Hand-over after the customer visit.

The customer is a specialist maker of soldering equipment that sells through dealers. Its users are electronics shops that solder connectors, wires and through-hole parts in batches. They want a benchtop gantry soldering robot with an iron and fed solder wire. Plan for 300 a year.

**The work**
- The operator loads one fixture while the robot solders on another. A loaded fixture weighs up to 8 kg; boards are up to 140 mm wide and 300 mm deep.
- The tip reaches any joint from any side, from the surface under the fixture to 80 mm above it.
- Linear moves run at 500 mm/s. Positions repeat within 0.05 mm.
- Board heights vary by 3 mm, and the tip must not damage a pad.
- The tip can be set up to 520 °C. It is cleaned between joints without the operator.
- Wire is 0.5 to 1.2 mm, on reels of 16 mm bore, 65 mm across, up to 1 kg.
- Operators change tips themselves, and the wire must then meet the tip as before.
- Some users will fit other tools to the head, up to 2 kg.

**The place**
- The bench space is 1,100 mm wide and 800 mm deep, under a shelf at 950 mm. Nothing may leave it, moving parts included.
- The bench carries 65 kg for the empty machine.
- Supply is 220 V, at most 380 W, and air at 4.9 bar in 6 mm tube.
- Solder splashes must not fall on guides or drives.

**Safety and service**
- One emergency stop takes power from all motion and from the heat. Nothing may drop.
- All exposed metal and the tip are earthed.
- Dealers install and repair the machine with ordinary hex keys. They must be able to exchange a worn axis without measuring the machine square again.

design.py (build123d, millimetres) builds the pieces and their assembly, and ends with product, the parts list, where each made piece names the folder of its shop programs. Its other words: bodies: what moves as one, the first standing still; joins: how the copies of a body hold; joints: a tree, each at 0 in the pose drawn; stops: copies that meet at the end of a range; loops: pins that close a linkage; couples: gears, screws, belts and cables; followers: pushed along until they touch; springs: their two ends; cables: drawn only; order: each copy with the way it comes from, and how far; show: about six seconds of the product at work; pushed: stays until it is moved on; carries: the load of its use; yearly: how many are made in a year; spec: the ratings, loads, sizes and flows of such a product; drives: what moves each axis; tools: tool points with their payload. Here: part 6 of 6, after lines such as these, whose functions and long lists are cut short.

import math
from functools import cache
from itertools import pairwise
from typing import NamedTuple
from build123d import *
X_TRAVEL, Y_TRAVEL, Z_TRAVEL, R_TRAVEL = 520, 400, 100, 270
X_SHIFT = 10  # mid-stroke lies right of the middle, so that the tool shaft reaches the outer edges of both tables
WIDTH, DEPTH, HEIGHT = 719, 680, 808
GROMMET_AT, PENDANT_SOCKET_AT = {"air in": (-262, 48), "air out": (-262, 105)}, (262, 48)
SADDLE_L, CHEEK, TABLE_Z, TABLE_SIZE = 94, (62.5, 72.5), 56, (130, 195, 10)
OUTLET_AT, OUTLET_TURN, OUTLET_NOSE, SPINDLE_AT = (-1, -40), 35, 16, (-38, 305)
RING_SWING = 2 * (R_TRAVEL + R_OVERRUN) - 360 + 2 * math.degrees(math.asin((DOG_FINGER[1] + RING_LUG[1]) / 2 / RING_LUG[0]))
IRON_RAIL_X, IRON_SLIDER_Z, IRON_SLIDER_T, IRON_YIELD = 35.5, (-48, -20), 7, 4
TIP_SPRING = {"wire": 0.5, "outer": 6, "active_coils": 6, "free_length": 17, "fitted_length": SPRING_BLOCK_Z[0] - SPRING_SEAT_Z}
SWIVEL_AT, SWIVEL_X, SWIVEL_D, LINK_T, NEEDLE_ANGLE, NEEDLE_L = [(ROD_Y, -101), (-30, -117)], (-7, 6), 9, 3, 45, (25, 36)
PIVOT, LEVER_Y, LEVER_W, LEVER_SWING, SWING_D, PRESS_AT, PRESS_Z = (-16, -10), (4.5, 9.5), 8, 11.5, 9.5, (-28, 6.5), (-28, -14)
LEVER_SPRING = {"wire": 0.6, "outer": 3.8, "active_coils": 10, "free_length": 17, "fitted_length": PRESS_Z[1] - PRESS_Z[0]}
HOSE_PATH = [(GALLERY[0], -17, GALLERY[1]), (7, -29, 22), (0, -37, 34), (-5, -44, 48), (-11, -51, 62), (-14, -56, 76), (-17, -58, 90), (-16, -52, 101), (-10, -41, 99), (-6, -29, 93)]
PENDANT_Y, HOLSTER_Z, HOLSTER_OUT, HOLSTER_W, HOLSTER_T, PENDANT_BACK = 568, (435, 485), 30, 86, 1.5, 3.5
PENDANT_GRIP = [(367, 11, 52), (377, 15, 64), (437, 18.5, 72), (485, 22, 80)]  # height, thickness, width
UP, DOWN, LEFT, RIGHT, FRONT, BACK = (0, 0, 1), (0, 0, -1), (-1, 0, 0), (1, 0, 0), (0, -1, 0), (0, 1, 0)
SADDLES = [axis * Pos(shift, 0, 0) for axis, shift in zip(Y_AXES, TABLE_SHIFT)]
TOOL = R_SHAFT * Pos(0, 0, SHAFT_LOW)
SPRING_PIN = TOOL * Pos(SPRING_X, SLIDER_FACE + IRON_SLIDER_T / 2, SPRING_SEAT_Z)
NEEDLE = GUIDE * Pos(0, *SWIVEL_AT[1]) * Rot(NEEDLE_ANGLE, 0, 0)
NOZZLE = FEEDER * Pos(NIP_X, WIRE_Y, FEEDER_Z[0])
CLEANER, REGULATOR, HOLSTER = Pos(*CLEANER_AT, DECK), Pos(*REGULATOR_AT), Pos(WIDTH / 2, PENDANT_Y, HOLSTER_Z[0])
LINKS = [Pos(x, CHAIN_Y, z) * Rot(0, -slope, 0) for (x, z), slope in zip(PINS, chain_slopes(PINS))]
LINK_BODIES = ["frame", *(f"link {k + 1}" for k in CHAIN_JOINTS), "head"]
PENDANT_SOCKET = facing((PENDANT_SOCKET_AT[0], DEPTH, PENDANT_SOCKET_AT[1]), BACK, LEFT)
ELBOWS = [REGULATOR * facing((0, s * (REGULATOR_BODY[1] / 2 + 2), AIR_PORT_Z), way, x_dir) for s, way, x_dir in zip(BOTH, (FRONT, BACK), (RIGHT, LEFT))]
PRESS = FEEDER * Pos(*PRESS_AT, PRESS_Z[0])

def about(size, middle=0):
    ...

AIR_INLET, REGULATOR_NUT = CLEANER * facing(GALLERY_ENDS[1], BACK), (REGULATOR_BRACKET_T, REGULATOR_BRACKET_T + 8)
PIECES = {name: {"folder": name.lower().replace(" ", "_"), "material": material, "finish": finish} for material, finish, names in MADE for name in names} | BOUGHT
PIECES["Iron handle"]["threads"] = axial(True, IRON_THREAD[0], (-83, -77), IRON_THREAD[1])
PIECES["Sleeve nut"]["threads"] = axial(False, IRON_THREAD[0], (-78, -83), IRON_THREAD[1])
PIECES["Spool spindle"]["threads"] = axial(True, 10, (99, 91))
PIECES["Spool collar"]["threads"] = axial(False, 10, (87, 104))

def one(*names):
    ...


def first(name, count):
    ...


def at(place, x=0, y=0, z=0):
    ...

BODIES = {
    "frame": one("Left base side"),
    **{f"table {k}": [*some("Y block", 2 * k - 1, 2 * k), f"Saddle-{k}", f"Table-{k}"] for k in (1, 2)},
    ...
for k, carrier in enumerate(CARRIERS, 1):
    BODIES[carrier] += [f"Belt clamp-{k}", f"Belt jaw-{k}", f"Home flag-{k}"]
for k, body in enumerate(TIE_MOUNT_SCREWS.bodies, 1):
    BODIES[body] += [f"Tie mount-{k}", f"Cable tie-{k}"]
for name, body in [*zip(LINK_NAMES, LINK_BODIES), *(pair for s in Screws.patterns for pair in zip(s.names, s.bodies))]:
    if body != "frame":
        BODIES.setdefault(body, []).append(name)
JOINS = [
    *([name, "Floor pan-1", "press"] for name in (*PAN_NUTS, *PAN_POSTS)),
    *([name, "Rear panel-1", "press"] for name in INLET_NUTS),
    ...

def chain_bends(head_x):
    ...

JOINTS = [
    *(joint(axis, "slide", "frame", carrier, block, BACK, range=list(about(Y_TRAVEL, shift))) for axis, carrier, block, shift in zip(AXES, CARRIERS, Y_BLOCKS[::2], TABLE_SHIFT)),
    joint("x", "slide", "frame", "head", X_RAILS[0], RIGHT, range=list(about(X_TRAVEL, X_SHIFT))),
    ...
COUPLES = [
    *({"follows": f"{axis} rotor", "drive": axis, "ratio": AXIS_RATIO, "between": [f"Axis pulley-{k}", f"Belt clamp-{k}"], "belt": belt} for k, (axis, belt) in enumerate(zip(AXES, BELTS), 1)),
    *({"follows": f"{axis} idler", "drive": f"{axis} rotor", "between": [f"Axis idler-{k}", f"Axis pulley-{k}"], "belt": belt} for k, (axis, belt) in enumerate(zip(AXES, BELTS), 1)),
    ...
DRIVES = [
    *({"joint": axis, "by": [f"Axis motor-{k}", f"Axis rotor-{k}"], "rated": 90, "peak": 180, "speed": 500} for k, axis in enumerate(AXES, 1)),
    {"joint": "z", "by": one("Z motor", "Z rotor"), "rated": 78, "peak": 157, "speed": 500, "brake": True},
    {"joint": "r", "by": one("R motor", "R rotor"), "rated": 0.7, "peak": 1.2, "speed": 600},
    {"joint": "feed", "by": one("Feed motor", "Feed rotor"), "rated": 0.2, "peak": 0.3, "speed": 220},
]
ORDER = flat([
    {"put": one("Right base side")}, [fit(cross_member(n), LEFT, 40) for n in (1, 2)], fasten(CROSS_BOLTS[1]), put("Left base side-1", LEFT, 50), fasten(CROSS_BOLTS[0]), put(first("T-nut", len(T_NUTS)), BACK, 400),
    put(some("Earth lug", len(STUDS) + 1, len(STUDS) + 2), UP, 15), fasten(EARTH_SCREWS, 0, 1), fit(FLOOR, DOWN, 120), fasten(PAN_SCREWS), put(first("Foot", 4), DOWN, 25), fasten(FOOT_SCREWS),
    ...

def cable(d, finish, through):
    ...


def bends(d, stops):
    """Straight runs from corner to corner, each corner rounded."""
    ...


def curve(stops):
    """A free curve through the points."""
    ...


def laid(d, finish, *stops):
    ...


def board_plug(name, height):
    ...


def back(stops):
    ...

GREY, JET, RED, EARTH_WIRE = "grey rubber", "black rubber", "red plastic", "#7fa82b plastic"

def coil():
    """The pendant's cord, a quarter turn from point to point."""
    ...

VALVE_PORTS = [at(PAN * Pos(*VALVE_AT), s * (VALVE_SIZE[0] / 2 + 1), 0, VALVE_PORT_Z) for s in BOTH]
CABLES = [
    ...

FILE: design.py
    # Pendant
    cable(5, JET, [
        *curve([at(HOLSTER, 9, 0, PENDANT_GRIP[0][0] - HOLSTER_Z[0]), (368.5, 570, 355), (376, 605, 330), (387, 645, 321)])[:-1], *coil(),
        *curve([(387, 665, 150), (378, 684, 125), (345, 694, 70), at(PENDANT_SOCKET, -OUTLET_NOSE - 20, 0, 6), at(PENDANT_SOCKET, -OUTLET_NOSE, 0, 6)])[1:],
    ]),
    laid(4, GREY, at(PENDANT_SOCKET, z=-14), (PENDANT_SOCKET_AT[0], 149, PENDANT_SOCKET_AT[1]), *back(board_plug("pendant", 50))),
    # Solder wire tube, 550 long, and air
    cable(3, "#c9d0cc plastic", curve([
        "head", at(NOZZLE, 0, 0, -13), at(NOZZLE, 0, 0, -30), (-147, 345, 513), (-192, 265, 443), (-186, 223, 414), "iron", (-102, 212, 410), (-56, 232, 395), (-29, 266, 367),
        at(NEEDLE, 0, 0, NEEDLE_L[0] + 6), at(NEEDLE, 0, 0, NEEDLE_L[0] - 7),
    ])),

    cable(6, "#b9c9bd plastic", [
        *curve([at(ELBOWS[0], 0, 0, 10.5), at(ELBOWS[0], 0, -14, 10.5), (-399, 533, 40), (-399, 541, 9), (-376, 585, 4), (-368, 650, 6), (-335, 712, 35), (-300, 718, 48)])[:-1],
        *bends(6, [(-295, 718, 48), (GROMMET_AT["air in"][0], 718, GROMMET_AT["air in"][1]), (GROMMET_AT["air in"][0], 650, GROMMET_AT["air in"][1]), (-262, 600, VALVE_PORTS[0][2]), VALVE_PORTS[0]]),
    ]),
    cable(6, JET, [
        *bends(6, [VALVE_PORTS[1], (-175, 600, VALVE_PORTS[1][2]), (-190, 615, 105), (GROMMET_AT["air out"][0], 625, 105), (GROMMET_AT["air out"][0], 712, GROMMET_AT["air out"][1]), (-285, 712, 160), (-305, 650, 162)]),
        *curve([(-310, 630, 163), (-316, 570, 170), (-298, 528, 172), (-270, 505, 166), at(AIR_INLET, z=26)])[1:-1], *bends(6, [at(AIR_INLET, z=z) for z in (24, 3)]),
    ]),
]


# ---------------------------------------------------------------- Show
def traverse(start, end, seconds, **others):
    """The head runs along the beam, and the chain rolls with it; other axes go from their first to their second value."""
    steps = math.ceil(abs(end - start) / 14)
    moves = [{"x": start + (end - start) * k / steps, **{name: a + (b - a) * k / steps for name, (a, b) in others.items()}} for k in range(1, steps + 1)]
    return [{"move": {**{name: round(value, 2) for name, value in move.items()}, **chain_bends(move["x"])}, "seconds": round(seconds / steps, 3), "steady": True} for move in moves]


def solder(fed, lift=-45):
    return [{"move": {"z": -78}, "seconds": 0.35}, {"move": {"feed": fed}, "seconds": 0.3}, {"move": {"z": lift}, "seconds": 0.25}]


CLEANING = {"r": 25, "z": -57}  # at the left end of X the tip stands between the air nozzle and the box's mouth
X_LEFT, X_RIGHT = about(X_TRAVEL, X_SHIFT)
SHOW = [
    *traverse(0, X_LEFT, 0.8, y1=(0, 90), y2=(0, -188), r=(0, CLEANING["r"])), {"move": CLEANING, "seconds": 0.4}, {"move": {"z": 0}, "seconds": 0.4},
    *traverse(X_LEFT, -112, 0.5, r=(CLEANING["r"], 0)), *solder(90),
    {"move": {"y1": 135, "r": 100}, "seconds": 0.5}, *solder(180, 0),
    *traverse(-112, X_RIGHT - 20, 1.1, y1=(135, -82), y2=(-188, 20), r=(100, -170)), *solder(270, 0),
    *traverse(X_RIGHT - 20, 0, 0.8, y1=(-82, 0), y2=(20, 0), r=(-170, 0)),
]

product = {
    "name": "Benchtop gantry soldering robot",
    "yearly": 300,
    "pieces": PIECES,
    "bodies": BODIES,
    "joins": JOINS,
    "joints": JOINTS,
    # X, Y and Z end at software limits, with bumpers 3 mm further on; R has its stop pins 5 degrees further on.
    # R is homed in two moves: toward minus until the vane has left the beam, then toward plus until it cuts it again.
    "stops": [
        {"joint": "yield", "at": 0, "between": one("Shoulder screw", "Spring block")},
        {"joint": "yield", "at": IRON_YIELD, "between": one("Iron holder", "Shaft clamp")},
        {"joint": "lever", "at": 0, "between": one("Pressure roller", "Feed wheel")},
        {"joint": "lever", "at": LEVER_SWING, "between": one("Roller spacer", "Feeder face")},
        *({"joint": "stop ring", "at": round(end, 2), "between": ["Stop ring-1", pin]} for end, pin in zip(about(RING_SWING), first("Stop pin", 2))),
    ],
    "loops": [{"between": [LINK_BODIES[-2], "head"], "at": at(LINKS[-1]), "axis": BACK}],
    "couples": COUPLES,
    "followers": [{"joint": "stop ring", "between": one("Stop ring", "Stop dog"), "pushed": True}],
    "springs": [
        {"copy": "Tip spring-1", "from": ["iron", at(SPRING_PIN)], "to": ["shaft", at(SPRING_PIN, z=TIP_SPRING["fitted_length"])]},
        {"copy": "Lever spring-1", "from": ["head", at(PRESS)], "to": ["lever", at(PRESS, z=LEVER_SPRING["fitted_length"])]},
    ],
    "drives": DRIVES,
    "tools": [{"on": "Tool shaft-1", "at": at(TOOL), "payload_kg": 2}, *({"on": f"Table-{k}", "at": at(saddle, z=TABLE_Z + TABLE_SIZE[2]), "payload_kg": 8} for k, saddle in enumerate(SADDLES, 1))],
    "carries": [{"on": [name], "newtons": 80} for name in first("Table", 2)],
    # Mains, 220 V 2 A: fused and filtered inlet > both poles of rocker 1 > supply.
    # Earth: inlet > its own stud in the floor pan; from three more studs there to the supply, fascia, rear panel, both base sides, both Y beds and the controller's case, and on by the lead's screen to the tip.
    # Serrated lugs lie on faces that the anodising leaves bare; the decks are earthed by their screws, in bare countersinks and threads.
    # 24 V 14.6 A, always on: supply > terminal strip > motion board (2 A fuse) and relay coil (1 A). The board feeds fan, air valve, switches and buttons, and the pendant with 5 V.
    # 24 V, cut by the stop: supply > 30 A relay > terminal strip > six drivers (5 A fuses, 6 A in all), and > rocker 2 > heater board (10 A fuse, 6.5 A), up the left column.
    # Stop: its first contact lies in the relay's coil. Its second lies in the Z brake's feed, which comes from the Z driver's fuse, so the brake closes whenever that driver loses its supply.
    # The brake's switch opens only while the Z driver reports ready. The board senses the feed, and keeps the drivers disabled until a reset.
    # Drivers 1 to 6, 4.2 A each, take step, direction and enable from the board: Y1 (3 A), Z (2.8 A), R (1.5 A), feed (1.2 A), Y2 (3 A), X (3 A).
    # The Y cables stay in the base, and X's climbs the right column. Z, brake, R and feed climb the left column, run through the chain and end in one plug under the head's hood.
    # R's motor and home switch are reached from there by a hanging loop, tied to the head's back plate and to the slide, which takes all of Z's stroke.
    # Inputs: home Y1 and Y2 through their beds, home X by the left column, home Z, home R and the wire sensor by the chain; six buttons. No axis has an encoder.
    # Heater board: enable from the motion board, and ready back to it; touch display and button in its case. Its push-pull stage and transformer send 43 V at 400 kHz, 4.1 A, through a series capacitor
    # into one screened lead for coil and thermocouple, by the chain to the head's connector and down to the iron.
    # Air, 0.49 MPa: rear elbow > filter-regulator > front elbow > valve in the base > gallery in the cleaner's plate > jointed nozzle.
    "cables": CABLES,
    "order": ORDER,
    "show": SHOW,
    "spec": {
        "size": [None, DEPTH, HEIGHT], "grams": 50000, "volts": 220, "watts": 380,
        "hot": {"Heater-1": 520, "Tip-1": 520},  # only the heater's nose in the tip gets so hot
        "flows": [{"of": "air", "bar": 4.9, "in": at(AIR_INLET, z=14), "out": at(CLEANER, *(0.9 * b + 0.1 * a for a, b in zip(*HOSE_PATH[-2:]))), "bore": 2.5}],  # from the cleaner's fitting on
        "loads": [{"on": "Spool spindle-1", "newtons": 10}],
    },
}
